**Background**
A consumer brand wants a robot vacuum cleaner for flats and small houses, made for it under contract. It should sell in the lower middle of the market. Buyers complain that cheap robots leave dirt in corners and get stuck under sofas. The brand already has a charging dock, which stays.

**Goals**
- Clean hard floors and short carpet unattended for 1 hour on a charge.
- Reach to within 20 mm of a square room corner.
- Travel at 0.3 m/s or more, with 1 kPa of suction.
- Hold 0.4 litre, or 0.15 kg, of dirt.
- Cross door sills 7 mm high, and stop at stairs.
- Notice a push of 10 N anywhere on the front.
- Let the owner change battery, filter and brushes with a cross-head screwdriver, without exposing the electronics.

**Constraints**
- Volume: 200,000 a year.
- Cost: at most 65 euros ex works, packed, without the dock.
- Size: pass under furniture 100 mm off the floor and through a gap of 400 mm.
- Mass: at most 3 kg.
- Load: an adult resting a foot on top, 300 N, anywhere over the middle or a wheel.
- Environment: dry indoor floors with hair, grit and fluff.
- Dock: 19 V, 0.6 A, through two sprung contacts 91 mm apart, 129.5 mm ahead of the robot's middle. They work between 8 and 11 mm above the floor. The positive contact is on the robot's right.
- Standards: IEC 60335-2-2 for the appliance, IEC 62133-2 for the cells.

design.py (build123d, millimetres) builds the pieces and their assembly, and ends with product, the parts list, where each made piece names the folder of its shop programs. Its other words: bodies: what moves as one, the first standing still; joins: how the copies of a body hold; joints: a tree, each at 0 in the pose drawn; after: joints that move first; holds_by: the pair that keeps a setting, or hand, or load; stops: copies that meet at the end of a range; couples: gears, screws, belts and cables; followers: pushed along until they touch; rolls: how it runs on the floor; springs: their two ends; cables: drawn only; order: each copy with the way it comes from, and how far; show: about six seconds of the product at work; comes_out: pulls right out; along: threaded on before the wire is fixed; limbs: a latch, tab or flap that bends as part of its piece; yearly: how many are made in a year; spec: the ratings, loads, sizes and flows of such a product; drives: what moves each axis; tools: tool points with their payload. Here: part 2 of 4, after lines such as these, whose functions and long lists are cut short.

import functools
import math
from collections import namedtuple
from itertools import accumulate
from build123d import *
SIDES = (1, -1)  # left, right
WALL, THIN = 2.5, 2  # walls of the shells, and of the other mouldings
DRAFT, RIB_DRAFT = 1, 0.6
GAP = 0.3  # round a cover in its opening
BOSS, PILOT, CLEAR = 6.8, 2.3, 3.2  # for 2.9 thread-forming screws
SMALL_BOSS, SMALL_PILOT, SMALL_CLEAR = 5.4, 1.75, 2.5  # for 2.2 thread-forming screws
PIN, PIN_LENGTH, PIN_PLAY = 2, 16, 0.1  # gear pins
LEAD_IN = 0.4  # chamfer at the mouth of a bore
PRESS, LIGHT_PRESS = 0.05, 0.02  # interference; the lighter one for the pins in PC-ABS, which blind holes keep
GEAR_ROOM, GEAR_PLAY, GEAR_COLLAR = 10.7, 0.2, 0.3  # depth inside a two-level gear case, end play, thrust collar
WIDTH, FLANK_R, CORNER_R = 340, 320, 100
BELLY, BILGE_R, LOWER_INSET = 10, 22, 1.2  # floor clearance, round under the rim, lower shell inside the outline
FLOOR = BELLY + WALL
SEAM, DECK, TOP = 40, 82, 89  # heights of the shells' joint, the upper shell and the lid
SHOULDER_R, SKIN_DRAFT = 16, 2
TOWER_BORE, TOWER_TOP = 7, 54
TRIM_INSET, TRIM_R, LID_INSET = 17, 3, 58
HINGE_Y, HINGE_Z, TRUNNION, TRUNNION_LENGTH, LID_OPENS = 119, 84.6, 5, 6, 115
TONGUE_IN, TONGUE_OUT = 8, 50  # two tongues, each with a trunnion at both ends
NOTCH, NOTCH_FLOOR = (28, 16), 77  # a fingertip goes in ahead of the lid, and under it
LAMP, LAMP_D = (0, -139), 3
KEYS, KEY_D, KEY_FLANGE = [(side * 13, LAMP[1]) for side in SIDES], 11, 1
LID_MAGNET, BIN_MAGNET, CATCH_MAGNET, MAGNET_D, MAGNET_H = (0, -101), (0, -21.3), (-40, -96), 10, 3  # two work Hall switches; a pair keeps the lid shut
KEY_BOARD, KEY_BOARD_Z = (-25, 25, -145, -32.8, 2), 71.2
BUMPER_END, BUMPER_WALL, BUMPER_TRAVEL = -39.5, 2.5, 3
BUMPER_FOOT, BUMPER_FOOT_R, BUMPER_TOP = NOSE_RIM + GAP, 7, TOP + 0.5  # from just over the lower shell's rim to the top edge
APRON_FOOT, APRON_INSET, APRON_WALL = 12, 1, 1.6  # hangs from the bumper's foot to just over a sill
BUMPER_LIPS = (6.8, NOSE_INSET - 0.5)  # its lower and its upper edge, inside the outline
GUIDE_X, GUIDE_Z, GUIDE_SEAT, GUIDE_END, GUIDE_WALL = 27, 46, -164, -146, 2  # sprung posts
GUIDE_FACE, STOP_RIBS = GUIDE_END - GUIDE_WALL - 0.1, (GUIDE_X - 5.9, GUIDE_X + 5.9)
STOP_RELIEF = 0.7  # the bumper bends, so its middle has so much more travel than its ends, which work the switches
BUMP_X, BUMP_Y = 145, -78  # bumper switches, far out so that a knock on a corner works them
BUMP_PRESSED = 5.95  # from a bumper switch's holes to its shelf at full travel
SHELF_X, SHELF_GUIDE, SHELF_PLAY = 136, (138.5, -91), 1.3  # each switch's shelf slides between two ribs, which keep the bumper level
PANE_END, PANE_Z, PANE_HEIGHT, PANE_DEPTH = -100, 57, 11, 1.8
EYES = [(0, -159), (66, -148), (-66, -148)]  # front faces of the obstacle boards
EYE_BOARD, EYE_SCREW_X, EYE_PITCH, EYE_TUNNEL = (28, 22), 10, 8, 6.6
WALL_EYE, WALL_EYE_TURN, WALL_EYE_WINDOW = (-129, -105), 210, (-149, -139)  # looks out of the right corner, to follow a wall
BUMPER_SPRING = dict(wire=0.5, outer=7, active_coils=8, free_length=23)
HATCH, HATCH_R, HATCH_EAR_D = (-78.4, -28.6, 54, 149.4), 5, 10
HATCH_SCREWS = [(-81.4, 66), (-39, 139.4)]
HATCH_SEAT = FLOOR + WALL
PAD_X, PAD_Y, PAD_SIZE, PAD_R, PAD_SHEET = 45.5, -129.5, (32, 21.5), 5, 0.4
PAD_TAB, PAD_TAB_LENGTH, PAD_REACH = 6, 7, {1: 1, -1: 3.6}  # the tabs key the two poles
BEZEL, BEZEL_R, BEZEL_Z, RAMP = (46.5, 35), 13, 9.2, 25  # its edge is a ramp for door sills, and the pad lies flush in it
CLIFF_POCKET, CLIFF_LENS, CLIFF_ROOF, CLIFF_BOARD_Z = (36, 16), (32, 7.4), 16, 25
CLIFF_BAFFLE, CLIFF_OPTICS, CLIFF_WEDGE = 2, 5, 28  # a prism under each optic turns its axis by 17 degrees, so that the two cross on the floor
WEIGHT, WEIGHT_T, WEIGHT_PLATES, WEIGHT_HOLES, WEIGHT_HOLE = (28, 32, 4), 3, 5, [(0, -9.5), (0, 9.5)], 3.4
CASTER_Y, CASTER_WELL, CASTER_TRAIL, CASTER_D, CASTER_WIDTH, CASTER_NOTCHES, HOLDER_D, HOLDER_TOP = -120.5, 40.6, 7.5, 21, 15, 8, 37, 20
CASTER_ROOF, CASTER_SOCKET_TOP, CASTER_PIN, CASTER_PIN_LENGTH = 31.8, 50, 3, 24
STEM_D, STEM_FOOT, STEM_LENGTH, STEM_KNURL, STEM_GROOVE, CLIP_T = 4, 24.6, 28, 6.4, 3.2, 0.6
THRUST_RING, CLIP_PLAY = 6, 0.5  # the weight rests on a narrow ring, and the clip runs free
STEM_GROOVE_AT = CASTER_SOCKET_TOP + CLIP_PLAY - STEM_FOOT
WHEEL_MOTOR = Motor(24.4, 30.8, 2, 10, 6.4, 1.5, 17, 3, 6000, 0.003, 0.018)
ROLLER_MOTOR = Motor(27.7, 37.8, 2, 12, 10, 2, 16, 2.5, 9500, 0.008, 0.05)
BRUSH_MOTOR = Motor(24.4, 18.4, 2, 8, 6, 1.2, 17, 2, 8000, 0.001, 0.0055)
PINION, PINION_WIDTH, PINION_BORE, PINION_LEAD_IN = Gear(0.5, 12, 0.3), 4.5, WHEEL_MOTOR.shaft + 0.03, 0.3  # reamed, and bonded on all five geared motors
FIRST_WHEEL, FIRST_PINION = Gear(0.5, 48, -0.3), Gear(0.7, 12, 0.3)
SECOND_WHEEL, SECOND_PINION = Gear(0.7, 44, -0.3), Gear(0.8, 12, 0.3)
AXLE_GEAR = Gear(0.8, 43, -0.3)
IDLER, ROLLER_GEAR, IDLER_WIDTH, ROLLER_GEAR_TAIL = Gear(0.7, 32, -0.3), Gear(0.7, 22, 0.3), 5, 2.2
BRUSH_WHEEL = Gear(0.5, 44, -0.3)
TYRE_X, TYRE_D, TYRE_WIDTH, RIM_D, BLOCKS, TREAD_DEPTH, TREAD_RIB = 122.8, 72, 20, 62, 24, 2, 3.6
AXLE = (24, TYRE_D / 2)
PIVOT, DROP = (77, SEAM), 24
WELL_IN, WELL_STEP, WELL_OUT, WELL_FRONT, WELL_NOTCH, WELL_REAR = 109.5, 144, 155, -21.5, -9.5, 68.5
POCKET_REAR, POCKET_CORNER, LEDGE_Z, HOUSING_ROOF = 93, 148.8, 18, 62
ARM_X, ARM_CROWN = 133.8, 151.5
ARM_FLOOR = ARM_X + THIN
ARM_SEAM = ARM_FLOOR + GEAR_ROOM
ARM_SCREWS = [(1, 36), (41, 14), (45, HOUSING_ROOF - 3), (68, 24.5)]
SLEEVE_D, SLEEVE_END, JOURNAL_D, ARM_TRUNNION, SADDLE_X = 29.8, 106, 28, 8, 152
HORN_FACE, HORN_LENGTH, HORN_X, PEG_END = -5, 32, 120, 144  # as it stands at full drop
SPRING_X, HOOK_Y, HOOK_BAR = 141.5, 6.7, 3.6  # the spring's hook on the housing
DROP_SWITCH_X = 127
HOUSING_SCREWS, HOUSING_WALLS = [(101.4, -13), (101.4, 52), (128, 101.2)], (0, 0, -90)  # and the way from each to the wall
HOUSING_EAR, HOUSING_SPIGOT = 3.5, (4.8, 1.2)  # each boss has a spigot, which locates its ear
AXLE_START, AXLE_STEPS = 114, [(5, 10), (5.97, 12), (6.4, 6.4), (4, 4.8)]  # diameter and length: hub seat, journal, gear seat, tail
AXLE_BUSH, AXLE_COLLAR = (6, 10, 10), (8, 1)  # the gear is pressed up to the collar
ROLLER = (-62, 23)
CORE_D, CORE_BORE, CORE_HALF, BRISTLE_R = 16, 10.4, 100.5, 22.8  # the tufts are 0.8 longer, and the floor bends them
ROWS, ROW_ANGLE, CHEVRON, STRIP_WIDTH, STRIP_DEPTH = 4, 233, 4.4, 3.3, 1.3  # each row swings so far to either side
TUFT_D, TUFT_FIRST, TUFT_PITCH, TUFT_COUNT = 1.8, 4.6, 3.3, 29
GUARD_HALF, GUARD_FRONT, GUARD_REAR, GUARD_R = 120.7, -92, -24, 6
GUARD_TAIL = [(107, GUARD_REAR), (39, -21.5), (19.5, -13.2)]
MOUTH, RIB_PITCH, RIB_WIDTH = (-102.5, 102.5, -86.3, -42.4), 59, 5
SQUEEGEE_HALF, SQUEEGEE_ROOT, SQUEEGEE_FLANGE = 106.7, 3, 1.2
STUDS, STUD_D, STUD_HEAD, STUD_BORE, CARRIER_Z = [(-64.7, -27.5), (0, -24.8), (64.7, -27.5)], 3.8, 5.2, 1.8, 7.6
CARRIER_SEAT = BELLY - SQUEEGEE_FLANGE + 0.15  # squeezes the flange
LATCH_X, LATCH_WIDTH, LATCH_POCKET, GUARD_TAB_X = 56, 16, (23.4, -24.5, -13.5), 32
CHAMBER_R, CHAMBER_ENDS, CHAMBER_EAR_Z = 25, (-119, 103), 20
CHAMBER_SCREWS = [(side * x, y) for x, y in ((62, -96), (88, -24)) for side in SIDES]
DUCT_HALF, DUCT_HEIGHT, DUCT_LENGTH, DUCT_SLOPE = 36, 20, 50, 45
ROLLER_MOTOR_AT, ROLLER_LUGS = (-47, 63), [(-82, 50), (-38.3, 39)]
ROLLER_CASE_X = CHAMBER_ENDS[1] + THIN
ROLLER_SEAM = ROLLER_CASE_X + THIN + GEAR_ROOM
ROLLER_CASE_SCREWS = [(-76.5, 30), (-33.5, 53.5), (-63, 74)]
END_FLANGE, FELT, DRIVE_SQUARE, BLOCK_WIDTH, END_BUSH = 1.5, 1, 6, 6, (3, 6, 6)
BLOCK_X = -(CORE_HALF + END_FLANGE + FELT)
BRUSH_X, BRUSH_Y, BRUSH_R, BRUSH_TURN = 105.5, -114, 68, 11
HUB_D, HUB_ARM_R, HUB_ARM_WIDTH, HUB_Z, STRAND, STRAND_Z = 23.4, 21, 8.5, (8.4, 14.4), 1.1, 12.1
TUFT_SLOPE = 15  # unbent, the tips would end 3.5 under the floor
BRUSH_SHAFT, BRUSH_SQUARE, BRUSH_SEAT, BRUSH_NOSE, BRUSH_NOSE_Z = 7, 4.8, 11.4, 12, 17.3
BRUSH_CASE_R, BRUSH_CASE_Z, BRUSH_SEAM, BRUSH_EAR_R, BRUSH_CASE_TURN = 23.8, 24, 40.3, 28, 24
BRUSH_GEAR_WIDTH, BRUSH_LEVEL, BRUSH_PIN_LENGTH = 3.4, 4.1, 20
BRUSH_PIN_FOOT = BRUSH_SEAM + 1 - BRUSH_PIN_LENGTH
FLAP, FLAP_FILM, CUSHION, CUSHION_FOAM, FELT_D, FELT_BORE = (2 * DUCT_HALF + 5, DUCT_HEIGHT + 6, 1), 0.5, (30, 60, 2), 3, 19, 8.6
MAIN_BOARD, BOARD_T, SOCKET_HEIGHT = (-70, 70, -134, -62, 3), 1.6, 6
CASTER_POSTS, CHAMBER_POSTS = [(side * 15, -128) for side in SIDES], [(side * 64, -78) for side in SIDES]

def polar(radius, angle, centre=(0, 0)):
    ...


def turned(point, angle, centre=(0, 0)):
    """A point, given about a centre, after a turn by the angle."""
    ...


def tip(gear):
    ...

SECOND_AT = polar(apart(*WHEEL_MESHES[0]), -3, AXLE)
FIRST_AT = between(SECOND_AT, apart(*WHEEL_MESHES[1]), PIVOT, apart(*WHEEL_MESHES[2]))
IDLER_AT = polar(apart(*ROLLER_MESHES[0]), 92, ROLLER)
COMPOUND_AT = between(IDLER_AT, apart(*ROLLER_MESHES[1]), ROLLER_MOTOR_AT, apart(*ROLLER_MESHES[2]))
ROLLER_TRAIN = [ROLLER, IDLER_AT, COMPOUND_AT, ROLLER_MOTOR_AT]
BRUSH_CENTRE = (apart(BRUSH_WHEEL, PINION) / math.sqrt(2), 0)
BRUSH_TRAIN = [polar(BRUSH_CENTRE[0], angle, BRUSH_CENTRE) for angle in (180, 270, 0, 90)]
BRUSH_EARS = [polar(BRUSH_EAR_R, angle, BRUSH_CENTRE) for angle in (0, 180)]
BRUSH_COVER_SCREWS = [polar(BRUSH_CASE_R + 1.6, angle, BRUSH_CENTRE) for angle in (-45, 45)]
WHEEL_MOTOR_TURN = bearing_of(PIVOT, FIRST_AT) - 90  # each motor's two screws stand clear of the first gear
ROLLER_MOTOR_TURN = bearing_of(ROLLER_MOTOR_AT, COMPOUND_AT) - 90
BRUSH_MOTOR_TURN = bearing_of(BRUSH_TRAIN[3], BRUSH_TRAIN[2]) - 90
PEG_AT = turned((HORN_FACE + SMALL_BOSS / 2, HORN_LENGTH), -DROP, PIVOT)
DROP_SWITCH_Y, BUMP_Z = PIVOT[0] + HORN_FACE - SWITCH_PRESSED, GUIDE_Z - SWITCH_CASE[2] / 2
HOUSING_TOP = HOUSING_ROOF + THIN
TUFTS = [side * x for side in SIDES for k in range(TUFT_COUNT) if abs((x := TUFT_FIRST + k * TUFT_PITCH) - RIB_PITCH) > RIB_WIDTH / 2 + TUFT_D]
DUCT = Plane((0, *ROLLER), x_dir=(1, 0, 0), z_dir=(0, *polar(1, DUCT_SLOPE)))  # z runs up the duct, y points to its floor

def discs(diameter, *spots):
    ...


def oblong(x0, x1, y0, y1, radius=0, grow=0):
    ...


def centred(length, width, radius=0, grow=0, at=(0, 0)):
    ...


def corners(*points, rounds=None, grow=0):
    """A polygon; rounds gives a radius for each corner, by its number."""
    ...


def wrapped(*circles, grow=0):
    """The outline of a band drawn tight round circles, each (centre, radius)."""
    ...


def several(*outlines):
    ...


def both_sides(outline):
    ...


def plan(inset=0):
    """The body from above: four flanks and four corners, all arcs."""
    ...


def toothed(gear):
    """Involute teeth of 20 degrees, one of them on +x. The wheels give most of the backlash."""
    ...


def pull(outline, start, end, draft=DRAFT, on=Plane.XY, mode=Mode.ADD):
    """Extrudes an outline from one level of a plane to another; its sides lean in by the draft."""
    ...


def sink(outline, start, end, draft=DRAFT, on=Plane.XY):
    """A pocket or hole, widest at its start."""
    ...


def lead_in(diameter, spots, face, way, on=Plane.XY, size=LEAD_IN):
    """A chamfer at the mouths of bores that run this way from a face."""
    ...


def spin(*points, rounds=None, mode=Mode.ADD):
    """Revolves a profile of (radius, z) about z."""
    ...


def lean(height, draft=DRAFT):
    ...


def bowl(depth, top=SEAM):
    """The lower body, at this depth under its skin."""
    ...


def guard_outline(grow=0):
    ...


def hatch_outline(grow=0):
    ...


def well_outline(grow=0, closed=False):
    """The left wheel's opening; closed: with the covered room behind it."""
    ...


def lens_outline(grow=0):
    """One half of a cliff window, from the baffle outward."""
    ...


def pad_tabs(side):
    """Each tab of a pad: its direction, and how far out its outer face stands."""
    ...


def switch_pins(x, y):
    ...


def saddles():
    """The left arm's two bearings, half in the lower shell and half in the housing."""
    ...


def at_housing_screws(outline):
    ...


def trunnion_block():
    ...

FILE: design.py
def make_lid():
    rear = WIDTH / 2 - LID_INSET - 9
    with BuildPart() as lid:
        pull(plan(LID_INSET), DECK, TOP, 3)
        fillet(lid.edges().group_by(Axis.Z)[-1], 1.2)
        sink(plan(LID_INSET + WALL), DECK, TOP - WALL, 3)
        sink(centred(NOTCH[0] - 2, 8, at=(0, LID_INSET - WIDTH / 2)), DECK, TOP - WALL)  # for a fingertip
        for side in SIDES:
            pull(corners((rear, TOP), (HINGE_Y + 1, TOP), (HINGE_Y + 1, HINGE_Z), (rear, HINGE_Z), rounds={1: 1}), side * TONGUE_IN, side * TONGUE_OUT, 0, Plane.YZ)
            pull(discs(TRUNNION, (HINGE_Y, HINGE_Z)), side * (TONGUE_IN - TRUNNION_LENGTH + 1), side * (TONGUE_OUT + TRUNNION_LENGTH - 1), 0, Plane.YZ)
        pull(both_sides(several(*[centred(1.4, 66, at=(x, rear - 32)) for x in (12, 24, 36, 48)])), TOP - WALL, DECK + 0.5, RIB_DRAFT)  # carry the tongues' load into the lid
        pull(several(*[centred(190, 1.3, at=(0, y)) for y in (-20, 10, 39)]), TOP - WALL, DECK + 1, RIB_DRAFT)
        pull(discs(MAGNET_D + 3, LID_MAGNET, CATCH_MAGNET), TOP - WALL, DECK + 1)
        sink(discs(MAGNET_D + 0.2, LID_MAGNET, CATCH_MAGNET), DECK + 1, TOP - WALL)
    return lid.part


def make_keypad():
    with BuildPart() as keypad:
        pull(wrapped(*[(key, KEY_D / 2 + 2.5) for key in KEYS]), DECK, DECK + KEY_FLANGE, 0)
        pull(discs(KEY_D, *KEYS), DECK + KEY_FLANGE, TOP + 0.4)
        fillet(keypad.edges().group_by(Axis.Z)[-1], 1)
        pull(discs(LAMP_D, LAMP), DECK + KEY_FLANGE, TOP)  # leads the lamp's light out
        sink(discs(KEY_D - 2.4, *KEYS), DECK, TOP - 1.6)
        pull(discs(4.4, *KEYS), TOP - 1.6, KEY_BOARD_Z + BOARD_T + 5.2)  # reaches the switch on the board
    return keypad.part


@functools.cache
def bumper_body(depth):
    """The solid of which the bumper is the front, at this depth under its skin."""
    with BuildPart() as body:
        pull(plan(depth), SEAM, BUMPER_TOP - depth, SKIN_DRAFT)
        fillet(body.edges().group_by(Axis.Z)[-1], SHOULDER_R - depth)
        pull(plan(depth), SEAM, BUMPER_FOOT + depth, SKIN_DRAFT)
        fillet(body.edges().group_by(Axis.Z)[0], BUMPER_FOOT_R - depth)
    return body.part


def pane_band(outer, inner, grow=0):
    """The band round the nose in which the pane lies, between two depths under the skin."""
    with BuildPart() as band:
        pull(centred(WIDTH + 10, PANE_HEIGHT, 0, grow, (0, PANE_Z)), WIDTH / 2 + 1, -PANE_END - grow, RIB_DRAFT, Plane.XZ)
        add(bumper_body(outer), mode=Mode.INTERSECT)
        add(bumper_body(inner), mode=Mode.SUBTRACT)
    return band.part


def bumper_skin():
    """All that lies inside the bumper's outer face."""
    with BuildPart() as skin:
        add(bumper_body(0))
        add(pane_band(-1, PANE_DEPTH, 0.15), mode=Mode.SUBTRACT)
        sink(oblong(-WIDTH, WIDTH, BUMPER_END, WIDTH), 0, 2 * TOP, 0)
    return skin.part


def make_bumper():  # it stands 7 ahead of the lower shell's rim and 13 ahead of the deck
    nose = -WIDTH / 2
    with BuildPart() as apron:  # feels what is too low for the bumper's round foot
        pull(plan(APRON_INSET), APRON_FOOT, BUMPER_FOOT + 5, 0)
        sink(plan(APRON_INSET + APRON_WALL), APRON_FOOT, BUMPER_FOOT + 5, 0)
        sink(oblong(-WIDTH, WIDTH, BUMPER_END, WIDTH), 0, TOP, 0)
    with BuildPart() as bosses:
        pull(both_sides(discs(BUMPER_SPRING["outer"] + 1, (GUIDE_X, GUIDE_Z))), -nose, -GUIDE_SEAT, DRAFT, Plane.XZ)
        pull(both_sides(discs(SMALL_BOSS, (GUIDE_X, GUIDE_Z))), -GUIDE_SEAT, -GUIDE_END, RIB_DRAFT, Plane.XZ)
        sink(both_sides(discs(SMALL_PILOT, (GUIDE_X, GUIDE_Z))), -GUIDE_END, -GUIDE_SEAT - 2, RIB_DRAFT, Plane.XZ)
        shelf = oblong(SHELF_X, -nose, GUIDE_Z - 1.4, GUIDE_Z + 1.4)  # works the switch
        pull(both_sides(shelf), 50 - BUMP_Y, -BUMP_Y + BUMP_PRESSED + BUMPER_TRAVEL, RIB_DRAFT, Plane.XZ)
        pull(both_sides(several(*[centred(1.8, 6, at=(x, GUIDE_Z)) for x in STOP_RIBS])), -nose, BUMPER_TRAVEL + STOP_RELIEF - GUIDE_FACE, RIB_DRAFT, Plane.XZ)  # stops beside the springs
        for x, y in EYES:
            spots = [(x + side * EYE_SCREW_X, GUIDE_Z) for side in SIDES]
            pull(discs(SMALL_BOSS, *spots), -nose, -y, RIB_DRAFT, Plane.XZ)
            sink(discs(SMALL_PILOT, *spots), -y, -y + 6, RIB_DRAFT, Plane.XZ)
            pull(centred(3 * EYE_PITCH + 1, EYE_TUNNEL + 3.6, at=(x, PANE_Z)), -nose, 1.2 - y, RIB_DRAFT, Plane.XZ)
        add(bumper_body(BUMPER_WALL - 0.3), mode=Mode.INTERSECT)
    with BuildPart() as window:  # for the wall sensor
        outer, inner = WALL_EYE_WINDOW
        pull(oblong(outer - 1, inner, PANE_Z - 3.4, PANE_Z + 3.6), -PANE_END, -PANE_END + 25, RIB_DRAFT, Plane.XZ)
        sink(oblong(nose, outer, 0, TOP), -PANE_END, -PANE_END + BUMPER_WALL, 0, Plane.XZ)  # leaves a blunt ledge under the pane's end
    with BuildPart() as bumper:
        add(bumper_skin())
        add(bumper_body(BUMPER_WALL), mode=Mode.SUBTRACT)
        for inset, end in zip(BUMPER_LIPS, (0, 2 * TOP)):
            sink(plan(inset), SEAM, end, 0)
        add([pane_band(PANE_DEPTH + 0.1, 2 * PANE_DEPTH + 0.1, THIN), bosses.part, apron.part])
        for x, y in EYES:  # a tunnel for each optic: no light strays across, and each dock receiver sees only what is ahead of it
            tunnels = [centred(EYE_TUNNEL - 1.8 * abs(k), EYE_TUNNEL, at=(x + k * EYE_PITCH, PANE_Z)) for k in (-1, 0, 1)]
            sink(several(*tunnels), -y, 1 - nose, RIB_DRAFT, Plane.XZ)
        add(window.part, mode=Mode.SUBTRACT)
    return bumper.part


def make_bumper_pane():
    return pane_band(0.1, PANE_DEPTH)


def make_battery_hatch():
    with BuildPart() as hatch:
        pull(hatch_outline(), BELLY + BILGE_R / 2, BELLY, 0)
        add(bowl(0), mode=Mode.INTERSECT)
        add(bowl(WALL), mode=Mode.SUBTRACT)
        pull(discs(HATCH_EAR_D - 0.5, *HATCH_SCREWS), FLOOR, HATCH_SEAT)
        sink(oblong(-WIDTH, HATCH[0], 0, WIDTH), BELLY, BELLY + 1, 0)  # the ear lies a step under the face
        sink(discs(6.2, *HATCH_SCREWS), BELLY, FLOOR + 0.4)
        sink(discs(CLEAR, *HATCH_SCREWS), FLOOR, HATCH_SEAT, 0)
    return hatch.part


def make_pad(side, folded=True):
    """A charging pad; three of its tabs are folded over inside the shell, and the rear one takes the lead."""
    t, top = PAD_SHEET, FLOOR - BEZEL_Z
    with BuildPart() as pad:
        pull(centred(*PAD_SIZE, PAD_R), 0, t, 0)
        for angle, reach in pad_tabs(side):
            if folded and angle != 90:
                end = reach - t - (PAD_TAB_LENGTH - top - t) - (2 - math.pi / 2) * 1.5 * t
                points = [(0, 0), (reach, 0), (reach, top + t), (end, top + t), (end, top), (reach - t, top), (reach - t, t), (0, t)]
                profile = corners(*points, rounds={1: 2 * t, 2: 2 * t, 5: t, 6: t})
            else:
                profile = corners((0, 0), (reach, 0), (reach, PAD_TAB_LENGTH), (reach - t, PAD_TAB_LENGTH), (reach - t, t), (0, t), rounds={1: 2 * t, 4: t})
            pull(profile, -PAD_TAB / 2, PAD_TAB / 2, 0, Plane.XZ.rotated((0, 0, angle)))
    return pad.part


def make_minus_pad():
    return make_pad(1)


def make_plus_pad():
    return make_pad(-1)


def make_balance_weight():
    return make_sheet(centred(*WEIGHT), WEIGHT_T, discs(WEIGHT_HOLE, *WEIGHT_HOLES))


def make_cliff_window():
    """Two lie side by side in each pocket, one under the emitter and one under the receiver."""
    seat, face, root, end = CLIFF_ROOF + WALL, CLIFF_ROOF - 1, CLIFF_BAFFLE / 2 + 0.1, CLIFF_LENS[0] / 2
    thin = CLIFF_OPTICS + 1.8
    prism = corners((0, face + 1.2 + lean(thin, CLIFF_WEDGE)), (thin, face + 1.2), (end, face + 1.2), (end, face), (0, face))
    with BuildPart() as hollow:
        pull(oblong(root + 1.1, end - 0.4, -3.5, 3.5), CLIFF_BOARD_Z, seat + 1)
        pull(oblong(root + 1.3, end - 4, -2.4, 2.4), seat + 1, face + 1)
        sink(prism, -CLIFF_LENS[1], CLIFF_LENS[1], 0, Plane.XZ)
    with BuildPart() as window:
        pull(lens_outline(), seat, face)
        pull(oblong(root, end + 1, -CLIFF_LENS[1] / 2 - 1.1, CLIFF_LENS[1] / 2 + 1.1), seat, CLIFF_BOARD_Z)
        add(hollow.part, mode=Mode.SUBTRACT)
    return window.part


# Caster


def make_caster_holder():
    rim, low, edge, top, toe = HOLDER_D / 2, 7, BELLY + 1.4, HOLDER_TOP, 4.5
    half, roof, axle = CASTER_WIDTH / 2 + 0.6, CASTER_D + 1, (CASTER_TRAIL, CASTER_D / 2)
    slot = (-half, half, CASTER_TRAIL - CASTER_D / 2 - 1, rim + 4)
    with BuildPart() as fork:
        pull(oblong(*slot, grow=THIN), low, roof + THIN)
        pull(centred(CASTER_PIN_LENGTH + 4, 7, at=(0, CASTER_TRAIL)), low, axle[1] + 3.5)
        spin((0, low + 1), (8, low + 1), (13, low + 2.2), (rim - 1, edge + 0.6), (rim - 1, top), (rim - 1.2, roof + THIN), (0, roof + THIN), mode=Mode.INTERSECT)
    with BuildPart() as holder:
        spin((0, low), (8, low), (13, low + 1.3), (rim - 0.2, edge), (rim, top), (rim - 1.7, top), (rim - THIN, edge + 1.3), (12.4, low + 3.2), (8, low + THIN), (0, low + THIN),
             rounds={1: 15, 3: 1})
        add(fork.part)
        pull(discs(STEM_D + 4.6), roof, CASTER_ROOF - 0.6)
        pull(discs(THRUST_RING), CASTER_ROOF - 0.6, CASTER_ROOF)
        for side in SIDES:  # two ribs lead the roller over a sill
            pull(corners((0.6 - rim, edge + 0.6), (0.6 - rim, BELLY + 0.1), (-7.5, toe), (slot[2], toe), (slot[2], low + 1), (-8, low + 1), (-13, low + 2.2)), side * 2, side * 3.2, 0, Plane.YZ)
        sink(oblong(*slot), toe, roof)
        throat = corners((axle[0] - 1.9, low - 1), (axle[0] + 1.9, low - 1), (axle[0] + 1.27, axle[1] - 0.9), (axle[0] - 1.27, axle[1] - 0.9))
        for outline in (throat, discs(CASTER_PIN, axle)):  # the axle snaps in
            sink(outline, -CASTER_PIN_LENGTH / 2 - 0.2, CASTER_PIN_LENGTH / 2 + 0.2, 0, Plane.YZ)
        sink(discs(STEM_D - 2 * PRESS), CASTER_ROOF, STEM_FOOT, 0)
    return holder.part


def make_caster_roller():
    r, half, bore = CASTER_D / 2, CASTER_WIDTH / 2, (CASTER_PIN + 0.2) / 2
    side = [(r - 0.6, half - 0.3), (r - 2.4, half - 0.3), (r - 2.5, 1), (3.6, 1), (3.4, half + 0.3), (bore + 0.1, half + 0.3)]
    with BuildPart() as roller:
        spin((r, 0), *side, (bore, 0), *[(x, -z) for x, z in side[::-1]], rounds={1: 1, 13: 1})
        notches = several(*[Rot(Z=k * 360 / CASTER_NOTCHES) * oblong(r - 1, r + 1, -1.2, 1.2) for k in range(CASTER_NOTCHES)])
        for way in SIDES:  # a row of notches on each shoulder
            sink(notches, way * half, way * 3.5, 3)
    return roller.part


def make_caster_stem():
    r, groove = STEM_D / 2, STEM_GROOVE_AT
    with BuildPart() as stem:
        spin((0, 0), (r - 0.4, 0), (r, 0.4), (r, groove), (STEM_GROOVE / 2, groove), (STEM_GROOVE / 2, groove + CLIP_T + 0.1), (r, groove + CLIP_T + 0.1),
             (r, STEM_LENGTH - 0.4), (r - 0.4, STEM_LENGTH), (0, STEM_LENGTH))
    return stem.part


# Gears


def make_motor_pinion():
    with BuildPart() as pinion:
        pull(toothed(PINION), 0, PINION_WIDTH, 0)
        sink(discs(PINION_BORE), 0, PINION_WIDTH, 0)
        sink(discs(PINION_BORE + 2 * PINION_LEAD_IN), 0, PINION_LEAD_IN, 45)
    return pinion.part


def dish_gear(gear, hub, face, web):
    """Cores a wheel between its hub and rim, from a face down to the web."""
    rim = tip(gear) - 2.25 * gear.module - 1.5
    spin((hub, face), (rim, face), (rim - 0.1, web), (hub + 0.1, web), mode=Mode.SUBTRACT)


def make_compound(wheel, pinion, width, length):
    with BuildPart() as gear:
        pull(discs(PIN + 2.6), 0, GEAR_COLLAR, 0)
        pull(toothed(wheel), GEAR_COLLAR, GEAR_COLLAR + width, 0)
        pull(toothed(pinion), GEAR_COLLAR + width, length, 0)
        if width > 3:
            dish_gear(wheel, PIN / 2 + 2, GEAR_COLLAR, GEAR_COLLAR + width - THIN)
        sink(discs(PIN + PIN_PLAY), 0, length, 0)
        for face, way in ((0, 1), (length, -1)):
            lead_in(PIN + PIN_PLAY, [], face, way, size=GEAR_COLLAR)
    return gear.part


def make_first_gear():
    return make_compound(FIRST_WHEEL, FIRST_PINION, 3.6, GEAR_ROOM - 2 * GEAR_PLAY)


def make_second_gear():
    return make_compound(SECOND_WHEEL, SECOND_PINION, 4.5, GEAR_ROOM - 2 * GEAR_PLAY)


def make_brush_gear():
    return make_compound(BRUSH_WHEEL, PINION, BRUSH_GEAR_WIDTH, GEAR_COLLAR + BRUSH_GEAR_WIDTH + BRUSH_LEVEL)


def make_axle_gear():
    (seat, length), width = AXLE_STEPS[2], 4.8
    with BuildPart() as gear:
        pull(toothed(AXLE_GEAR), 0, width, 0)
        pull(discs(seat + 4.6), width, length, 0)
        dish_gear(AXLE_GEAR, seat / 2 + 2.3, width, THIN)
        sink(discs(seat - 2 * PRESS), 0, length, 0)
        sink(discs(AXLE_COLLAR[0] + GAP), 0, AXLE_COLLAR[1], 0)
        lead_in(seat - 2 * PRESS, [], AXLE_COLLAR[1], 1)
    return gear.part


def make_idler():
    with BuildPart() as gear:
        pull(toothed(IDLER), 0, IDLER_WIDTH, 0)
        dish_gear(IDLER, PIN / 2 + 2, IDLER_WIDTH, THIN)
        sink(discs(PIN + PIN_PLAY), 0, IDLER_WIDTH, 0)
        lead_in(PIN + PIN_PLAY, [], 0, 1)
    return gear.part


def make_roller_gear():
    top = THIN + GEAR_ROOM - GEAR_PLAY
    with BuildPart() as gear:
        pull(discs(12), top - IDLER_WIDTH, 0.2, RIB_DRAFT)
        pull(toothed(ROLLER_GEAR), top - IDLER_WIDTH, top, 0)
        pull(discs(4), top, top + ROLLER_GEAR_TAIL, 0)
        sink(centred(DRIVE_SQUARE + PRESS, DRIVE_SQUARE + PRESS), 0.2, top - THIN, RIB_DRAFT)
        sink(centred(DRIVE_SQUARE, DRIVE_SQUARE, 0.5, 1), 0.2, 1.5, 38)  # leads the square in
    return gear.part


def make_brush_shaft():
    low = BRUSH_CASE_Z + THIN + GEAR_PLAY
    with BuildPart() as gear:
        pull(toothed(BRUSH_WHEEL), low, low + BRUSH_GEAR_WIDTH, 0)
        pull(discs(BRUSH_SHAFT), low, BRUSH_NOSE_Z - GEAR_PLAY, RIB_DRAFT)
        pull(centred(BRUSH_SQUARE, BRUSH_SQUARE, 0.5), BRUSH_NOSE_Z - GEAR_PLAY, BRUSH_SEAT, RIB_DRAFT)
        sink(discs(SMALL_PILOT), BRUSH_SEAT, BRUSH_SEAT + 8, RIB_DRAFT)
        sink(discs(3.2), low + BRUSH_GEAR_WIDTH, BRUSH_SEAT + 9.5, RIB_DRAFT)
    return gear.part


def motor_seat(motor, at, turn, start, end, on):
    """The holes that centre a motor and take its two screws."""
    screws = [polar(side * motor.screw_pitch / 2, turn, at) for side in SIDES]
    sink(several(discs(motor.boss + 0.1, at), discs(motor.thread + GAP, *screws)), start, end, 0, on)


def bush_seat(outer, at, mouth, floor):
    """A seat across the robot that narrows from its mouth to a straight land, which grips the bush."""
    land = floor + math.copysign(2.8, mouth - floor)
    sink(discs(outer - 2 * PRESS + 2 * lean(abs(mouth - land), RIB_DRAFT), at), mouth, land, RIB_DRAFT, Plane.YZ)
    sink(discs(outer - 2 * PRESS, at), land, floor, 0, Plane.YZ)


def spigot(outline, grow, seam, where):
    """The lip that centres a cover in its gear case; it stands only where no wheel runs close under the cover."""
    with BuildPart() as lip:
        pull(outline(grow), seam, seam - 1.5, 5, Plane.YZ)
        sink(outline(grow - 1.3), seam - 1.5, seam, 0, Plane.YZ)
        sink(centred(WIDTH, WIDTH) - where, seam - 1.5, seam, 0, Plane.YZ)
    return lip.part


# Drive wheels


def arm_outline(grow=0):
    """Inside of the wheel's gear case."""
    return wrapped((AXLE, tip(AXLE_GEAR) + 1), (SECOND_AT, tip(SECOND_WHEEL) + 1), (FIRST_AT, tip(FIRST_WHEEL) + 1), (PIVOT, 13.2), grow=grow)


def peg_relief():
    """The flat behind the spring's peg, along which its barb is moulded."""
    with BuildPart() as relief:
        pull(Pos(*PEG_AT) * oblong(2.2, 5, -2.2, 2.2), ARM_X - 1, SPRING_X + 1, RIB_DRAFT, Plane.YZ)
    return relief.part


def make_left_arm_case():
    on, (bore, outer, length) = Plane.YZ, AXLE_BUSH
    horn = [turned(p, -DROP, PIVOT) for p in ((HORN_FACE, 13), (HORN_FACE + 3.6, 13), (HORN_FACE + 3, HORN_LENGTH), (HORN_FACE, HORN_LENGTH))]
    mudguard = corners((PIVOT[0] - 11, PIVOT[1] - 8), (59.5, 20), (62, 19), (PIVOT[0] - 8.5, PIVOT[1] - 10))
    with BuildPart() as case:
        pull(arm_outline(THIN), ARM_FLOOR, ARM_SEAM, DRAFT, on)
        pull(arm_outline(THIN), ARM_FLOOR, ARM_X, DRAFT, on)
        pull(discs(SLEEVE_D, PIVOT), ARM_X, WELL_IN, DRAFT, on)
        pull(discs(JOURNAL_D, PIVOT), WELL_IN, SLEEVE_END, DRAFT, on)
        pull(mudguard, ARM_FLOOR, WELL_IN + 3, RIB_DRAFT, on)
        pull(corners(*horn), ARM_FLOOR, HORN_X, RIB_DRAFT, on)  # stops the drop and works the switch
        pull(discs(SMALL_BOSS, PEG_AT), ARM_FLOOR, PEG_END, RIB_DRAFT, on)
        pull(discs(SMALL_BOSS, PEG_AT), ARM_FLOOR, ARM_X, 0, on)
        pull(Pos(*PEG_AT) * oblong(1.5, 3.8, -1.4, 1.4), SPRING_X + 1, PEG_END, 0, on)  # keeps the spring's loop on
        add(peg_relief(), mode=Mode.SUBTRACT)
        pull(discs(outer + 4, AXLE), ARM_X, ARM_FLOOR - length - 1.2, DRAFT, on)
        sink(arm_outline(0.2), ARM_SEAM, ARM_FLOOR, DRAFT, on)
        pull(discs(6, *ARM_SCREWS), ARM_FLOOR, ARM_SEAM, RIB_DRAFT, on)
        pull(discs(6, *ARM_SCREWS), ARM_FLOOR, ARM_X, 0, on)
        sink(discs(WHEEL_MOTOR.can + 0.8, PIVOT), SLEEVE_END, ARM_X, RIB_DRAFT, on)
        motor_seat(WHEEL_MOTOR, PIVOT, WHEEL_MOTOR_TURN, ARM_X, ARM_FLOOR, on)
        bush_seat(outer, AXLE, ARM_FLOOR, ARM_FLOOR - length)
        sink(discs(bore + 1, AXLE), ARM_FLOOR - length, ARM_FLOOR - length - 1.2, 0, on)
        pull(discs(PIN + 2.6, SECOND_AT, FIRST_AT), ARM_X, ARM_X - 1.2, DRAFT, on)  # the pins stand in blind holes
        sink(discs(PIN - LIGHT_PRESS, SECOND_AT, FIRST_AT), ARM_X, ARM_FLOOR, 0, on)
        sink(discs(SMALL_PILOT, *ARM_SCREWS), ARM_SEAM, ARM_FLOOR, RIB_DRAFT, on)
        sink(discs(SMALL_PILOT, PEG_AT), PEG_END, ARM_FLOOR - 0.5, RIB_DRAFT, on)
    return case.part


def make_right_arm_case():
    return mirror(make_left_arm_case(), Plane.YZ)


def make_left_arm_cover():
    on, face = Plane.YZ, ARM_SEAM + THIN
    swell = [(SECOND_AT, 14), (FIRST_AT, 11)]
    tail, tail_length = AXLE_STEPS[3]
    with BuildPart() as cover:
        pull(arm_outline(THIN - 0.2), ARM_SEAM, face, 10, on)
        add(spigot(arm_outline, 0.1, ARM_SEAM, several(oblong(0, AXLE[0] - 2, 0, TOP), oblong(PIVOT[0] + 2, POCKET_REAR, 0, TOP))))
        pull(discs(5.8, *ARM_SCREWS), ARM_SEAM, face, 0, on)
        pull(wrapped(*swell), face, ARM_CROWN, 35, on)
        pull(discs(ARM_TRUNNION + 3, PIVOT), face, SADDLE_X, DRAFT, on)
        pull(discs(ARM_TRUNNION, PIVOT), SADDLE_X, WELL_OUT + 0.5, RIB_DRAFT, on)
        sink(wrapped(*swell, grow=-1.6), ARM_SEAM, ARM_CROWN - THIN, 35, on)
        sink(discs(ARM_TRUNNION - 3.4, PIVOT), ARM_SEAM, WELL_OUT - 1.5, DRAFT, on)
        pull(discs(PIN + 3, SECOND_AT, FIRST_AT), ARM_CROWN - THIN, ARM_SEAM, DRAFT, on)
        sink(discs(PIN + PRESS, SECOND_AT, FIRST_AT), ARM_SEAM, ARM_X + PIN_LENGTH + GAP, 0, on)
        pull(discs(tail + 4, AXLE), ARM_SEAM, ARM_FLOOR + 2 * GEAR_PLAY + AXLE_STEPS[2][1], DRAFT, on)
        sink(discs(tail + PIN_PLAY, AXLE), ARM_FLOOR, face - 1.1, 0, on)
        lead_in(PIN + PRESS, [SECOND_AT, FIRST_AT], ARM_SEAM, 1, on)
        lead_in(tail + PIN_PLAY, [AXLE], ARM_FLOOR + 2 * GEAR_PLAY + AXLE_STEPS[2][1], 1, on)
        sink(discs(SMALL_CLEAR, *ARM_SCREWS), ARM_SEAM, face, 0, on)
    return cover.part


def make_right_arm_cover():
    return mirror(make_left_arm_cover(), Plane.YZ)


def tyre_hood(grow):
    """The arch over the left tyre."""
    with BuildPart() as hood:
        pull(oblong(WELL_IN - 0.5, ARM_X + 0.9, -40, 80, grow=grow), SEAM, DECK)
        pull(discs(TYRE_D + 5 + 2 * grow, AXLE), WELL_IN - 5, WELL_OUT, 0, Plane.YZ, Mode.INTERSECT)
    return hood.part


def hook_window():
    """The opening in the housing's roof through which the spring's hook is moulded."""
    with BuildPart() as window:
        pull(oblong(SPRING_X - 2.2, SPRING_X + 3, HOOK_Y - 2, HOOK_Y + HOOK_BAR + 0.5), HOUSING_ROOF, PEG_AT[1] - HOOK_BAR / 2, RIB_DRAFT)
    return window.part


def make_left_wheel_housing():
    hook = Pos(SPRING_X, HOOK_Y) * corners((-3, 0), (1, 0), (1, -1.4), (2.5, -1.4), (2.5, HOOK_BAR), (-3, HOOK_BAR))
    with BuildPart() as housing:
        pull(well_outline(0.5 + THIN, True), SEAM, HOUSING_TOP)
        add(tyre_hood(THIN))
        pull(at_housing_screws(wrapped(((0, 0), BOSS / 2 + 0.6), ((6, 0), BOSS / 2 + 2.6))), SEAM, SEAM + HOUSING_EAR)
        sink(well_outline(0.5, True), SEAM, HOUSING_ROOF)
        add(tyre_hood(0), mode=Mode.SUBTRACT)
        pull(trunnion_block(), HOUSING_ROOF, SEAM, RIB_DRAFT)
        add(saddles(), mode=Mode.SUBTRACT)
        sink(oblong(HORN_X - 1, PEG_END + 1.5, PIVOT[0] + HORN_FACE, POCKET_REAR - 0.7), HOUSING_ROOF, HOUSING_TOP, 0)  # the horn stops at its front end
        pull(oblong(ARM_X + 1.5, SPRING_X - 2, HOOK_Y - 0.6, HOOK_Y + HOOK_BAR + 0.3), HOUSING_TOP, PEG_AT[1] + HOOK_BAR / 2, RIB_DRAFT)
        pull(hook, PEG_AT[1] - HOOK_BAR / 2, PEG_AT[1] + HOOK_BAR / 2, RIB_DRAFT)
        add(hook_window(), mode=Mode.SUBTRACT)
        pull(switch_pins(DROP_SWITCH_X, DROP_SWITCH_Y), HOUSING_TOP, HOUSING_TOP + 5, 0)
        sink(discs(CLEAR, *HOUSING_SCREWS), SEAM, SEAM + HOUSING_EAR, 0)
        sink(discs(HOUSING_SPIGOT[0] + 0.1, *HOUSING_SCREWS), SEAM, SEAM + HOUSING_SPIGOT[1], 3)
    return housing.part


def make_right_wheel_housing():
    return mirror(make_left_wheel_housing(), Plane.YZ)


def axle_profile():
    """(radius, z) from one end of the axle to the other."""
    (hub, journal, seat, tail), (collar, width) = [d / 2 for d, _ in AXLE_STEPS], AXLE_COLLAR
    a, b, c, end = accumulate(length for _, length in AXLE_STEPS)
    return [(0, 0), (hub - LEAD_IN, 0), (hub, LEAD_IN), (hub, a), (journal, a + LEAD_IN), (journal, b), (collar / 2, b), (collar / 2, b + width), (seat, b + width), (seat, c), (tail, c),
            (tail, end - LEAD_IN), (tail - LEAD_IN, end), (0, end)]


def make_wheel_axle():  # both seats are knurled
    with BuildPart() as axle:
        spin(*axle_profile())
    return axle.part


def rim_line():
    """The rim's face, with a bead that keeps the tyre on."""
    r = RIM_D / 2
    half = [(r - 0.2, TYRE_WIDTH / 2), (r, 1.2), (r + 0.85, 0.8)]
    return [*half, (r + 0.9, 0), *[(x, -z) for x, z in half[::-1]]]


def make_wheel_hub():
    r, half = RIM_D / 2, TYRE_WIDTH / 2
    seat, length = AXLE_STEPS[0]
    end, web = AXLE_START + length - TYRE_X, -half + THIN
    with BuildPart() as hub:
        spin(*rim_line(), (0, -half), (0, end), (seat / 2 + 2.4, end), (seat / 2 + 2.6, web), (r - 2.2, web), (r - 1.8, half))
        pull(several(*[Rot(Z=angle) * oblong(seat / 2 + 1.5, r - 1, -0.7, 0.7) for angle in range(0, 360, 60)]), web, end - 1, RIB_DRAFT)
        sink(discs(seat - PRESS), end, -half, 0)
        lead_in(seat - PRESS, [], end, -1)
    return hub.part


def make_tyre():
    r, half = TYRE_D / 2, TYRE_WIDTH / 2
    groove = corners((r - TREAD_DEPTH, -1.2), (r + 1, -1.9), (r + 1, 1.9), (r - TREAD_DEPTH, 1.2))
    with BuildPart() as tyre:
        spin((r - 0.2, -half), (r, 0), (r - 0.2, half), *rim_line(), rounds={0: 0.8, 2: 0.8})
        for row in SIDES:  # two rows of blocks, half a pitch apart
            sink(several(*[Rot(Z=(k + row / 4) * 360 / BLOCKS) * groove for k in range(BLOCKS)]), row * half, row * TREAD_RIB / 2)
    return tyre.part

# Roller


def hood_profile(grow=0, foot=FLOOR):
    """The roller chamber's section; its skirts have draft, outside from the level of the ears."""
    y, z = ROLLER
    r = CHAMBER_R + grow
    skirt = [(r + 0.1, CHAMBER_EAR_Z), (r, foot)] if grow > 0 else [(r + 0.2, foot)]
    with BuildSketch() as sketch:
        with BuildLine():
            arc = ThreePointArc(polar(r, 1.5, ROLLER), (y, z + r), polar(r, 178.5, ROLLER))
            Polyline(arc @ 1, *[(y - u, v) for u, v in skirt], *[(y + u, v) for u, v in skirt[::-1]], arc @ 0)
        make_face()
    return sketch.sketch


def duct_bore():
    with BuildPart() as bore:
        pull(oblong(-DUCT_HALF, DUCT_HALF, 0, DUCT_HEIGHT, 2), DUCT_LENGTH, 5)
    return bore.part


def make_duct():
    with BuildPart() as hood:
        pull(hood_profile(THIN), -WIDTH, WIDTH, 0, Plane.YZ)
    with BuildPart() as duct:
        pull(oblong(-DUCT_HALF, DUCT_HALF, 0, DUCT_HEIGHT, 2, THIN), DUCT_LENGTH, 10)
        add([duct_bore(), DUCT.to_local_coords(hood.part)], mode=Mode.SUBTRACT)
    return duct.part


def duct_window():
    """The opening in the chamber's hood under the duct."""
    roof, sill = (polar(CHAMBER_R + THIN, DUCT_SLOPE - math.degrees(math.asin(v / (CHAMBER_R + THIN))), ROLLER) for v in (0.6, DUCT_HEIGHT - 0.6))
    with BuildPart() as window:
        pull(oblong(0.5 - DUCT_HALF, DUCT_HALF - 0.5, roof[0], sill[0] + 3), roof[1] + 2, sill[1])
    return window.part


def chamber_end_holes():
    """For the roller's square, and for the two screws of the gear case."""
    with BuildPart() as holes:
        pull(discs(SMALL_PILOT, *ROLLER_LUGS), ROLLER_CASE_X, ROLLER_CASE_X - 8.2, RIB_DRAFT, Plane.YZ)
        pull(discs(10, ROLLER), ROLLER_CASE_X, CHAMBER_ENDS[1] - 1, DRAFT, Plane.YZ)
    return holes.part


def make_roller_chamber():
    closed, driven = CHAMBER_ENDS
    y, z = ROLLER
    with BuildPart() as room:
        pull(hood_profile(), closed - 1, driven + 1, 0, Plane.YZ)
        pull(oblong(closed - 0.3, driven + 0.2, y - 40, y + 40), FLOOR, TOWER_TOP, RIB_DRAFT, mode=Mode.INTERSECT)
    with BuildPart() as chamber:
        pull(hood_profile(THIN), closed - 3, ROLLER_CASE_X, 0, Plane.YZ)
        end = closed - 0.3 - THIN
        pull(corners((end + 0.1, FLOOR), (end, CHAMBER_EAR_Z), (end + 0.4, TOWER_TOP), (WIDTH, TOWER_TOP), (WIDTH, FLOOR)), 0, WIDTH, 0, Plane.XZ, Mode.INTERSECT)
        pull(several(*[wrapped(((x, v), BOSS / 2), ((x, y + math.copysign(CHAMBER_R - 2, v - y)), BOSS / 2 + 2)) for x, v in CHAMBER_SCREWS]), CHAMBER_EAR_Z, CHAMBER_EAR_Z + WALL, 0)
        pull(discs(SMALL_BOSS, *CHAMBER_POSTS), z + 15, TOWER_TOP, RIB_DRAFT)
        for v, w in ROLLER_LUGS:  # for the gear case
            pull(oblong(ROLLER_CASE_X - 9.8, ROLLER_CASE_X + 1, v - 2.7, v + 2.7), z + 5, w + 2.7, RIB_DRAFT)
        sink(oblong(ROLLER_CASE_X, WIDTH, y - 40, y + 40), FLOOR, DECK, 0)
        add([room.part, duct_window()], mode=Mode.SUBTRACT)
        pull(oblong(driven - 4.5, driven + 1, y - 1, y + 1), z + CHAMBER_R + 1, z + 13, RIB_DRAFT)  # turns the bearing block away from the driven end
        sink(discs(CLEAR, *CHAMBER_SCREWS), CHAMBER_EAR_Z, CHAMBER_EAR_Z + WALL, 0)
        sink(discs(SMALL_PILOT, *CHAMBER_POSTS), TOWER_TOP, TOWER_TOP - 7, RIB_DRAFT)
        add(chamber_end_holes(), mode=Mode.SUBTRACT)
    return chamber.part


def roller_case_outline(grow=0):
    return wrapped((ROLLER, tip(ROLLER_GEAR) + 0.3), (IDLER_AT, tip(IDLER) + 0.6), (COMPOUND_AT, tip(FIRST_WHEEL) + 0.6), (ROLLER_MOTOR_AT, 12.4), grow=grow)


def roller_case_ears(grow=0):
    """A web from each of the cover's screws to the nearest shaft."""
    return several(*[wrapped((at, SMALL_BOSS / 2), (min(ROLLER_TRAIN, key=lambda shaft: math.dist(shaft, at)), 6), grow=grow) for at in ROLLER_CASE_SCREWS])


def make_roller_gear_case():
    on, floor = Plane.YZ, ROLLER_CASE_X + THIN
    with BuildPart() as case:
        pull(roller_case_outline(1.5), ROLLER_CASE_X, ROLLER_SEAM, DRAFT, on)
        for lug in ROLLER_LUGS:
            pull(wrapped((lug, 3), (IDLER_AT, 7)), ROLLER_CASE_X, floor, DRAFT, on)
        for ear in roller_case_ears().faces():
            pull(ear, ROLLER_CASE_X, ROLLER_SEAM, RIB_DRAFT, on)
        sink(roller_case_outline(0.1), ROLLER_SEAM, floor, RIB_DRAFT, on)
        pull(discs(PIN + 2.8, IDLER_AT), floor, ROLLER_SEAM - IDLER_WIDTH - 2 * GEAR_PLAY, DRAFT, on)
        pull(discs(PIN + 3, COMPOUND_AT), ROLLER_CASE_X, ROLLER_CASE_X - 1.2, DRAFT, on)  # shuts this pin in; the chamber shuts the other
        sink(discs(ROLLER_MOTOR.can + 0.2, ROLLER_MOTOR_AT), ROLLER_CASE_X - 1.2, ROLLER_CASE_X, 0, on)
        motor_seat(ROLLER_MOTOR, ROLLER_MOTOR_AT, ROLLER_MOTOR_TURN, ROLLER_CASE_X, floor, on)
        sink(several(discs(12.1, ROLLER), discs(SMALL_CLEAR, *ROLLER_LUGS)), ROLLER_CASE_X, floor, 0, on)
        sink(discs(PIN - PRESS, IDLER_AT, COMPOUND_AT), ROLLER_CASE_X, ROLLER_SEAM, 0, on)
        sink(discs(SMALL_PILOT, *ROLLER_CASE_SCREWS), ROLLER_SEAM, floor, RIB_DRAFT, on)
    return case.part


def make_roller_gear_cover():
    on, face = Plane.YZ, ROLLER_SEAM + THIN
    with BuildPart() as cover:
        pull(roller_case_outline(1.3), ROLLER_SEAM, face, 0, on)
        for ear in roller_case_ears(-0.1).faces():
            pull(ear, ROLLER_SEAM, face, 0, on)
        add(spigot(roller_case_outline, 0, ROLLER_SEAM, oblong(-TOP, 0, IDLER_AT[1] + tip(IDLER) - 2, TOP)))
        pull(several(discs(PIN + 3, IDLER_AT, COMPOUND_AT), discs(7.4, ROLLER)), face, ROLLER_CASE_X + PIN_LENGTH + 1.4, DRAFT, on)
        sink(several(discs(PIN + PRESS, IDLER_AT, COMPOUND_AT), discs(4 + 2 * PIN_PLAY, ROLLER)), ROLLER_SEAM, ROLLER_CASE_X + PIN_LENGTH + 0.2, 0, on)
        lead_in(PIN + PRESS, [IDLER_AT, COMPOUND_AT], ROLLER_SEAM, 1, on)
        lead_in(4 + 2 * PIN_PLAY, [ROLLER], ROLLER_SEAM, 1, on)
        sink(discs(SMALL_CLEAR, *ROLLER_CASE_SCREWS), ROLLER_SEAM, face, 0, on)
    return cover.part


def chevron_blade(width, reach=CORE_D):
    """The plan of one bristle row, drawn out along +x from the floor of its groove."""
    line = [(CHEVRON, -CORE_HALF), (-CHEVRON, 0), (CHEVRON, CORE_HALF)]
    with BuildPart() as blade:
        pull(corners(*[(y + width / 2, z) for y, z in line], *[(y - width / 2, z) for y, z in line[::-1]]), 0, reach, 0, Plane.YZ)
        Cylinder(CORE_D / 2 - STRIP_DEPTH, WIDTH, rotation=(0, 0, 180), mode=Mode.SUBTRACT)
    return blade.part


def core_bore(side):
    with BuildPart() as bore:
        pull(discs(CORE_BORE), side * CORE_HALF, 0, RIB_DRAFT)
    return bore.part


def make_roller_core():
    groove = chevron_blade(STRIP_WIDTH + 0.1)
    with BuildPart() as core:
        Cylinder(CORE_D / 2, 2 * CORE_HALF)
        add([core_bore(side) for side in SIDES], mode=Mode.SUBTRACT)
        with PolarLocations(0, ROWS):
            add(groove, mode=Mode.SUBTRACT)
    return core.part


def make_bristle_row():
    """A strip with its tufts; there are none where the guard's ribs cross."""
    root = CORE_D / 2 - STRIP_DEPTH / 2
    with BuildPart() as row:
        add(chevron_blade(STRIP_WIDTH))
        Cylinder(CORE_D / 2, WIDTH, rotation=(0, 0, 180), mode=Mode.INTERSECT)
        angles = [math.degrees(math.asin(CHEVRON * (2 * abs(z) / CORE_HALF - 1) / root)) for z in TUFTS]
        with Locations(*[Plane((*polar(root, angle), z), z_dir=(*polar(1, angle), 0)) for z, angle in zip(TUFTS, angles)]):
            Cylinder(TUFT_D / 2, BRISTLE_R - root, align=(Align.CENTER, Align.CENTER, Align.MIN))
    return row.part


def roller_plug():
    """What both ends of the roller share: a plug for the core, and a flange against hair."""
    r = CORE_BORE / 2
    spin((0, -8), (r - 0.6, -8), (r - 0.2, -7), (r, 0), (CORE_D / 2 + 2, 0), (CORE_D / 2 + 2, END_FLANGE), (4.2, END_FLANGE), (4.2, END_FLANGE + FELT), (0, END_FLANGE + FELT))


def make_roller_drive_end():
    with BuildPart() as end:
        roller_plug()
        pull(centred(DRIVE_SQUARE, DRIVE_SQUARE), END_FLANGE + FELT, 9, RIB_DRAFT)
        pull(end.faces().sort_by(Axis.Z)[-1].moved(Pos(Z=-9)), 9, 11, 27)  # finds the socket, and turns the roller to suit
        sink(discs(6), -8, END_FLANGE - 0.5)
        sink(discs(2), 11, END_FLANGE + FELT)
    return end.part


def make_roller_idle_end():
    with BuildPart() as end:
        roller_plug()
        sink(discs(END_BUSH[0] - PRESS), END_FLANGE + FELT, -6.5, 0)
    return end.part


def make_felt_washer():
    return make_sheet(discs(FELT_D), FELT, discs(FELT_BORE))


def make_bearing_block():
    on, (bore, outer, length) = Plane.YZ, END_BUSH
    back = BLOCK_X - BLOCK_WIDTH
    with BuildPart() as block:
        pull(hood_profile(-0.2), BLOCK_X, back, DRAFT, on)
        sink(hood_profile(-0.2 - THIN, FLOOR + THIN), back, BLOCK_X - THIN, DRAFT, on)
        pull(discs(outer + 4, ROLLER), BLOCK_X - THIN, back - 1.5, DRAFT, on)
        bush_seat(outer, ROLLER, BLOCK_X, BLOCK_X - length - 0.2)
    return block.part


def fin(profile, x, width):
    """A rib under the guard, with draft on its sides."""
    with BuildPart() as rib:
        pull(profile, x - width, x + width, 0, Plane.YZ)
        pull(centred(width, WIDTH, at=(x, 0)), BELLY + 1, 4, mode=Mode.INTERSECT)
    return rib.part


def make_guard(staked=True):
    left, right, front, rear = MOUTH
    ribs, skid = [-RIB_PITCH, 0, RIB_PITCH], SQUEEGEE_HALF + 0.9
    with BuildSketch() as bow:
        with BuildLine():
            ThreePointArc((front, BELLY), (ROLLER[0] - 2, 6.8), (rear, BELLY))
            Polyline((rear, BELLY), (rear + 1.5, BELLY), (rear + 1.5, BELLY + 0.8), (front - 1.5, BELLY + 0.8), (front - 1.5, BELLY), (front, BELLY))
        make_face()
    with BuildPart() as latch:  # a hairpin spring with a barb and a finger tab
        near, far, top = LATCH_POCKET[1] + 1.4, LATCH_POCKET[2] - 1.7, 28
        pull(oblong(LATCH_X - LATCH_WIDTH / 2, LATCH_X + LATCH_WIDTH / 2, near, far), BELLY, top)
        fillet(latch.edges().filter_by(Axis.X).group_by(Axis.Z)[-1], 3)
        hollow = corners((near + 1.4, BELLY), (far - 1.4, BELLY), (far - 1.7, top - 1.4), (near + 1.7, top - 1.4), rounds={2: 1.7, 3: 1.7})
        sink(hollow, LATCH_X - LATCH_WIDTH, LATCH_X + LATCH_WIDTH, 0, Plane.YZ)
        barb = corners((far - 0.6, HATCH_SEAT + 0.1), (far + 2.4, HATCH_SEAT + 0.8), (far + 2.4, HATCH_SEAT + 1.3), (far - 0.6, HATCH_SEAT + 6.6))  # it dips as the hairpin bends, and still clears the ledge
        for side in SIDES:
            pull(barb, LATCH_X + side * 5, LATCH_X + side * LATCH_WIDTH / 2, 0, Plane.YZ)
        with BuildSketch() as tab:
            with BuildLine():
                bulge = ThreePointArc((LATCH_X - 5, far), (LATCH_X, far + 1.1), (LATCH_X + 5, far))
                Polyline(bulge @ 1, *[(LATCH_X + side * LATCH_WIDTH / 2, y) for side, y in ((1, far), (1, far - 1.4), (-1, far - 1.4), (-1, far))], bulge @ 0)
            make_face()
        pull(tab.sketch, BELLY, BELLY - 2, 0)
    with BuildPart() as guard:
        pull(guard_outline(), BELLY, FLOOR, 0)
        sink(oblong(*MOUTH, grow=lean(WALL, 40)), FLOOR, BELLY, 40)
        for x in ribs:
            add(fin(bow.sketch, x, RIB_WIDTH))
            add(fin(corners((-55, 8.5), (rear - 2, 4.8), (rear - 0.3, 4.8), (rear - 0.1, BELLY), (-55, BELLY)), x, 1.5))
        for side in SIDES:  # skids beside the squeegee, and the tabs that hook over the shell
            add(fin(corners((-57.5, BELLY), (rear, 6), (rear + 3, 6), (GUARD_REAR - 0.5, 8), (GUARD_REAR - 0.4, BELLY)), side * skid, 1.5))
            hook = Pos(GUARD_FRONT, FLOOR) * corners((0, 0), (2.4, 0), (0.3, 1.8), (-1.8, 1.8), (-1.8, 0.45))
            pull(hook, side * GUARD_TAB_X - 6, side * GUARD_TAB_X + 6, 0, Plane.YZ)
        add([latch.part, latch.part.mirror(Plane.YZ)])
        keeper = BLOCK_X - BLOCK_WIDTH - 0.2  # keeps the bearing block, and so the roller, in place
        pull(several(*[oblong(keeper - 1.6, keeper, ROLLER[0] + side * 8, ROLLER[0] + side * 22) for side in SIDES]), FLOOR, FLOOR + 4)
        head = 0.7
        upset = head * (STUD_HEAD**2 - STUD_BORE**2) / (STUD_D**2 - STUD_BORE**2)
        pull(discs(STUD_D, *STUDS), BELLY, CARRIER_Z - (0 if staked else upset), RIB_DRAFT)
        if staked:
            pull(discs(STUD_HEAD, *STUDS), CARRIER_Z, CARRIER_Z - head, 0)
        sink(discs(STUD_BORE, *STUDS), CARRIER_Z - upset, BELLY, RIB_DRAFT)
    return guard.part


def squeegee_profile():
    front, seat = MOUTH[3], BELLY - SQUEEGEE_FLANGE
    return [(front, BELLY), (front, 5), (front + 0.6, 0.3), (front + 1.7, 0.3), (front + SQUEEGEE_ROOT, 4.5), (front + SQUEEGEE_ROOT, seat), (front + 9, seat), (front + 9, BELLY)]


def make_squeegee():
    with BuildPart() as squeegee:
        pull(corners(*squeegee_profile()), -SQUEEGEE_HALF, SQUEEGEE_HALF, 0, Plane.YZ)
    return squeegee.part


def make_squeegee_carrier():
    front = MOUTH[3] + SQUEEGEE_ROOT
    half = [(SQUEEGEE_HALF, front), *[(min(x, SQUEEGEE_HALF), y - 0.8) for x, y in GUARD_TAIL]]
    with BuildPart() as carrier:
        pull(corners(*half, *[(-x, y) for x, y in half[::-1]]), BELLY, 5)
        sink(corners((front - 1, 4), (front + 0.8, 4), (front + 0.8, 5.2), (front + 6, CARRIER_Z), (0, CARRIER_Z), (0, 3), (front - 1, 3)), -WIDTH, WIDTH, 0, Plane.YZ)
        sink(oblong(-WIDTH, WIDTH, front - 1, MOUTH[3] + 9.3), BELLY, CARRIER_SEAT, 0)
        sink(discs(STUD_D + 0.2, *STUDS), BELLY, CARRIER_Z, 0)
    return carrier.part


# Side brushes


def make_brush_gear_case():
    floor, (_, second, first, _) = BRUSH_CASE_Z + THIN, BRUSH_TRAIN
    with BuildPart() as case:
        pull(discs(2 * BRUSH_CASE_R, BRUSH_CENTRE), floor, BRUSH_SEAM)
        pull(discs(2 * BRUSH_CASE_R, BRUSH_CENTRE), floor, BRUSH_CASE_Z, 0)
        pull(wrapped(*[(ear, BOSS / 2) for ear in BRUSH_EARS]), floor, floor + THIN, 0)
        pull(discs(SMALL_BOSS, *BRUSH_COVER_SCREWS), floor, BRUSH_SEAM, RIB_DRAFT)
        sink(discs(2 * BRUSH_CASE_R - 3.2, BRUSH_CENTRE), BRUSH_SEAM, floor)
        pull(discs(BRUSH_NOSE), BRUSH_CASE_Z, BRUSH_NOSE_Z, RIB_DRAFT)
        pull(discs(PIN + 3, second, first), BRUSH_CASE_Z, BRUSH_PIN_FOOT - 1.2)
        pull(discs(PIN + 2.4, first), floor, floor + BRUSH_LEVEL)
        sink(discs(BRUSH_SHAFT + 2 * PIN_PLAY), floor, BRUSH_NOSE_Z, RIB_DRAFT)
        sink(discs(PIN - PRESS, second, first), BRUSH_PIN_FOOT, BRUSH_SEAM, 0)
        sink(discs(CLEAR, *BRUSH_EARS), floor, floor + THIN, 0)
        sink(discs(SMALL_PILOT, *BRUSH_COVER_SCREWS), BRUSH_SEAM, floor + 1.5, RIB_DRAFT)
    return case.part


def brush_gear_top(level):
    return BRUSH_CASE_Z + THIN + GEAR_PLAY + GEAR_COLLAR + BRUSH_GEAR_WIDTH + level * BRUSH_LEVEL


def make_brush_gear_cover():
    _, second, first, motor = BRUSH_TRAIN
    top = BRUSH_SEAM + THIN
    with BuildPart() as cover:
        pull(discs(2 * BRUSH_CASE_R - 0.4, BRUSH_CENTRE), BRUSH_SEAM, top, 0)
        pull(discs(SMALL_BOSS, *BRUSH_COVER_SCREWS), BRUSH_SEAM, top, 0)
        spin_r = BRUSH_CASE_R - 1.75  # a spigot centres it in the case
        pull(discs(2 * spin_r, BRUSH_CENTRE), BRUSH_SEAM, BRUSH_SEAM - 1.2, 5)
        sink(discs(2 * spin_r - 2.4, BRUSH_CENTRE), BRUSH_SEAM - 1.2, BRUSH_SEAM, 0)
        for level, at in ((1, second), (2, first)):
            pull(discs(PIN + 2.4, at), BRUSH_SEAM, brush_gear_top(level) + GEAR_PLAY)
        sink(discs(PIN + PRESS, second, first), BRUSH_CASE_Z, BRUSH_SEAM + 1.1, 0)
        for level, at in ((1, second), (2, first)):
            lead_in(PIN + PRESS, [at], brush_gear_top(level) + GEAR_PLAY, 1, size=GEAR_COLLAR)
        motor_seat(BRUSH_MOTOR, motor, BRUSH_MOTOR_TURN, BRUSH_SEAM - 1.2, top, Plane.XY)
        sink(discs(SMALL_CLEAR, *BRUSH_COVER_SCREWS), BRUSH_SEAM, top, 0)
    return cover.part


def arm_plane():
    """The slope of a hub's arm, from the root of its tuft."""
    along, down = polar(1, TUFT_SLOPE)
    return Plane((HUB_D / 2, 0, STRAND_Z), x_dir=(along, 0, -down), z_dir=(down, 0, along))


def make_brush_tuft():
    """Three bundles of filament, bound at the root. They leave the hub straight, and the floor bends them up."""
    arm = arm_plane()
    with BuildPart() as tuft:
        for k in (-1, 0, 1):
            with BuildLine() as path:
                held = Line(*[arm.from_local_coords((x, 1.5 * k)) for x in (0, HUB_ARM_R - HUB_D / 2 + 2)])
                TangentArc(held @ 1, (BRUSH_R, 1.5 * k, STRAND / 2 + 0.05), tangent=arm.x_dir)
            with BuildSketch(Plane(held @ 0, z_dir=arm.x_dir)):
                Circle(STRAND / 2)
            sweep(path=path.line)
        pull(oblong(0, 5, -2.4, 2.4), -0.7, 0.7, 0, arm)
    return tuft.part


def brush_tufts():
    tuft = make_brush_tuft()
    return [Rot(Z=angle) * tuft for angle in (0, 120, 240)]
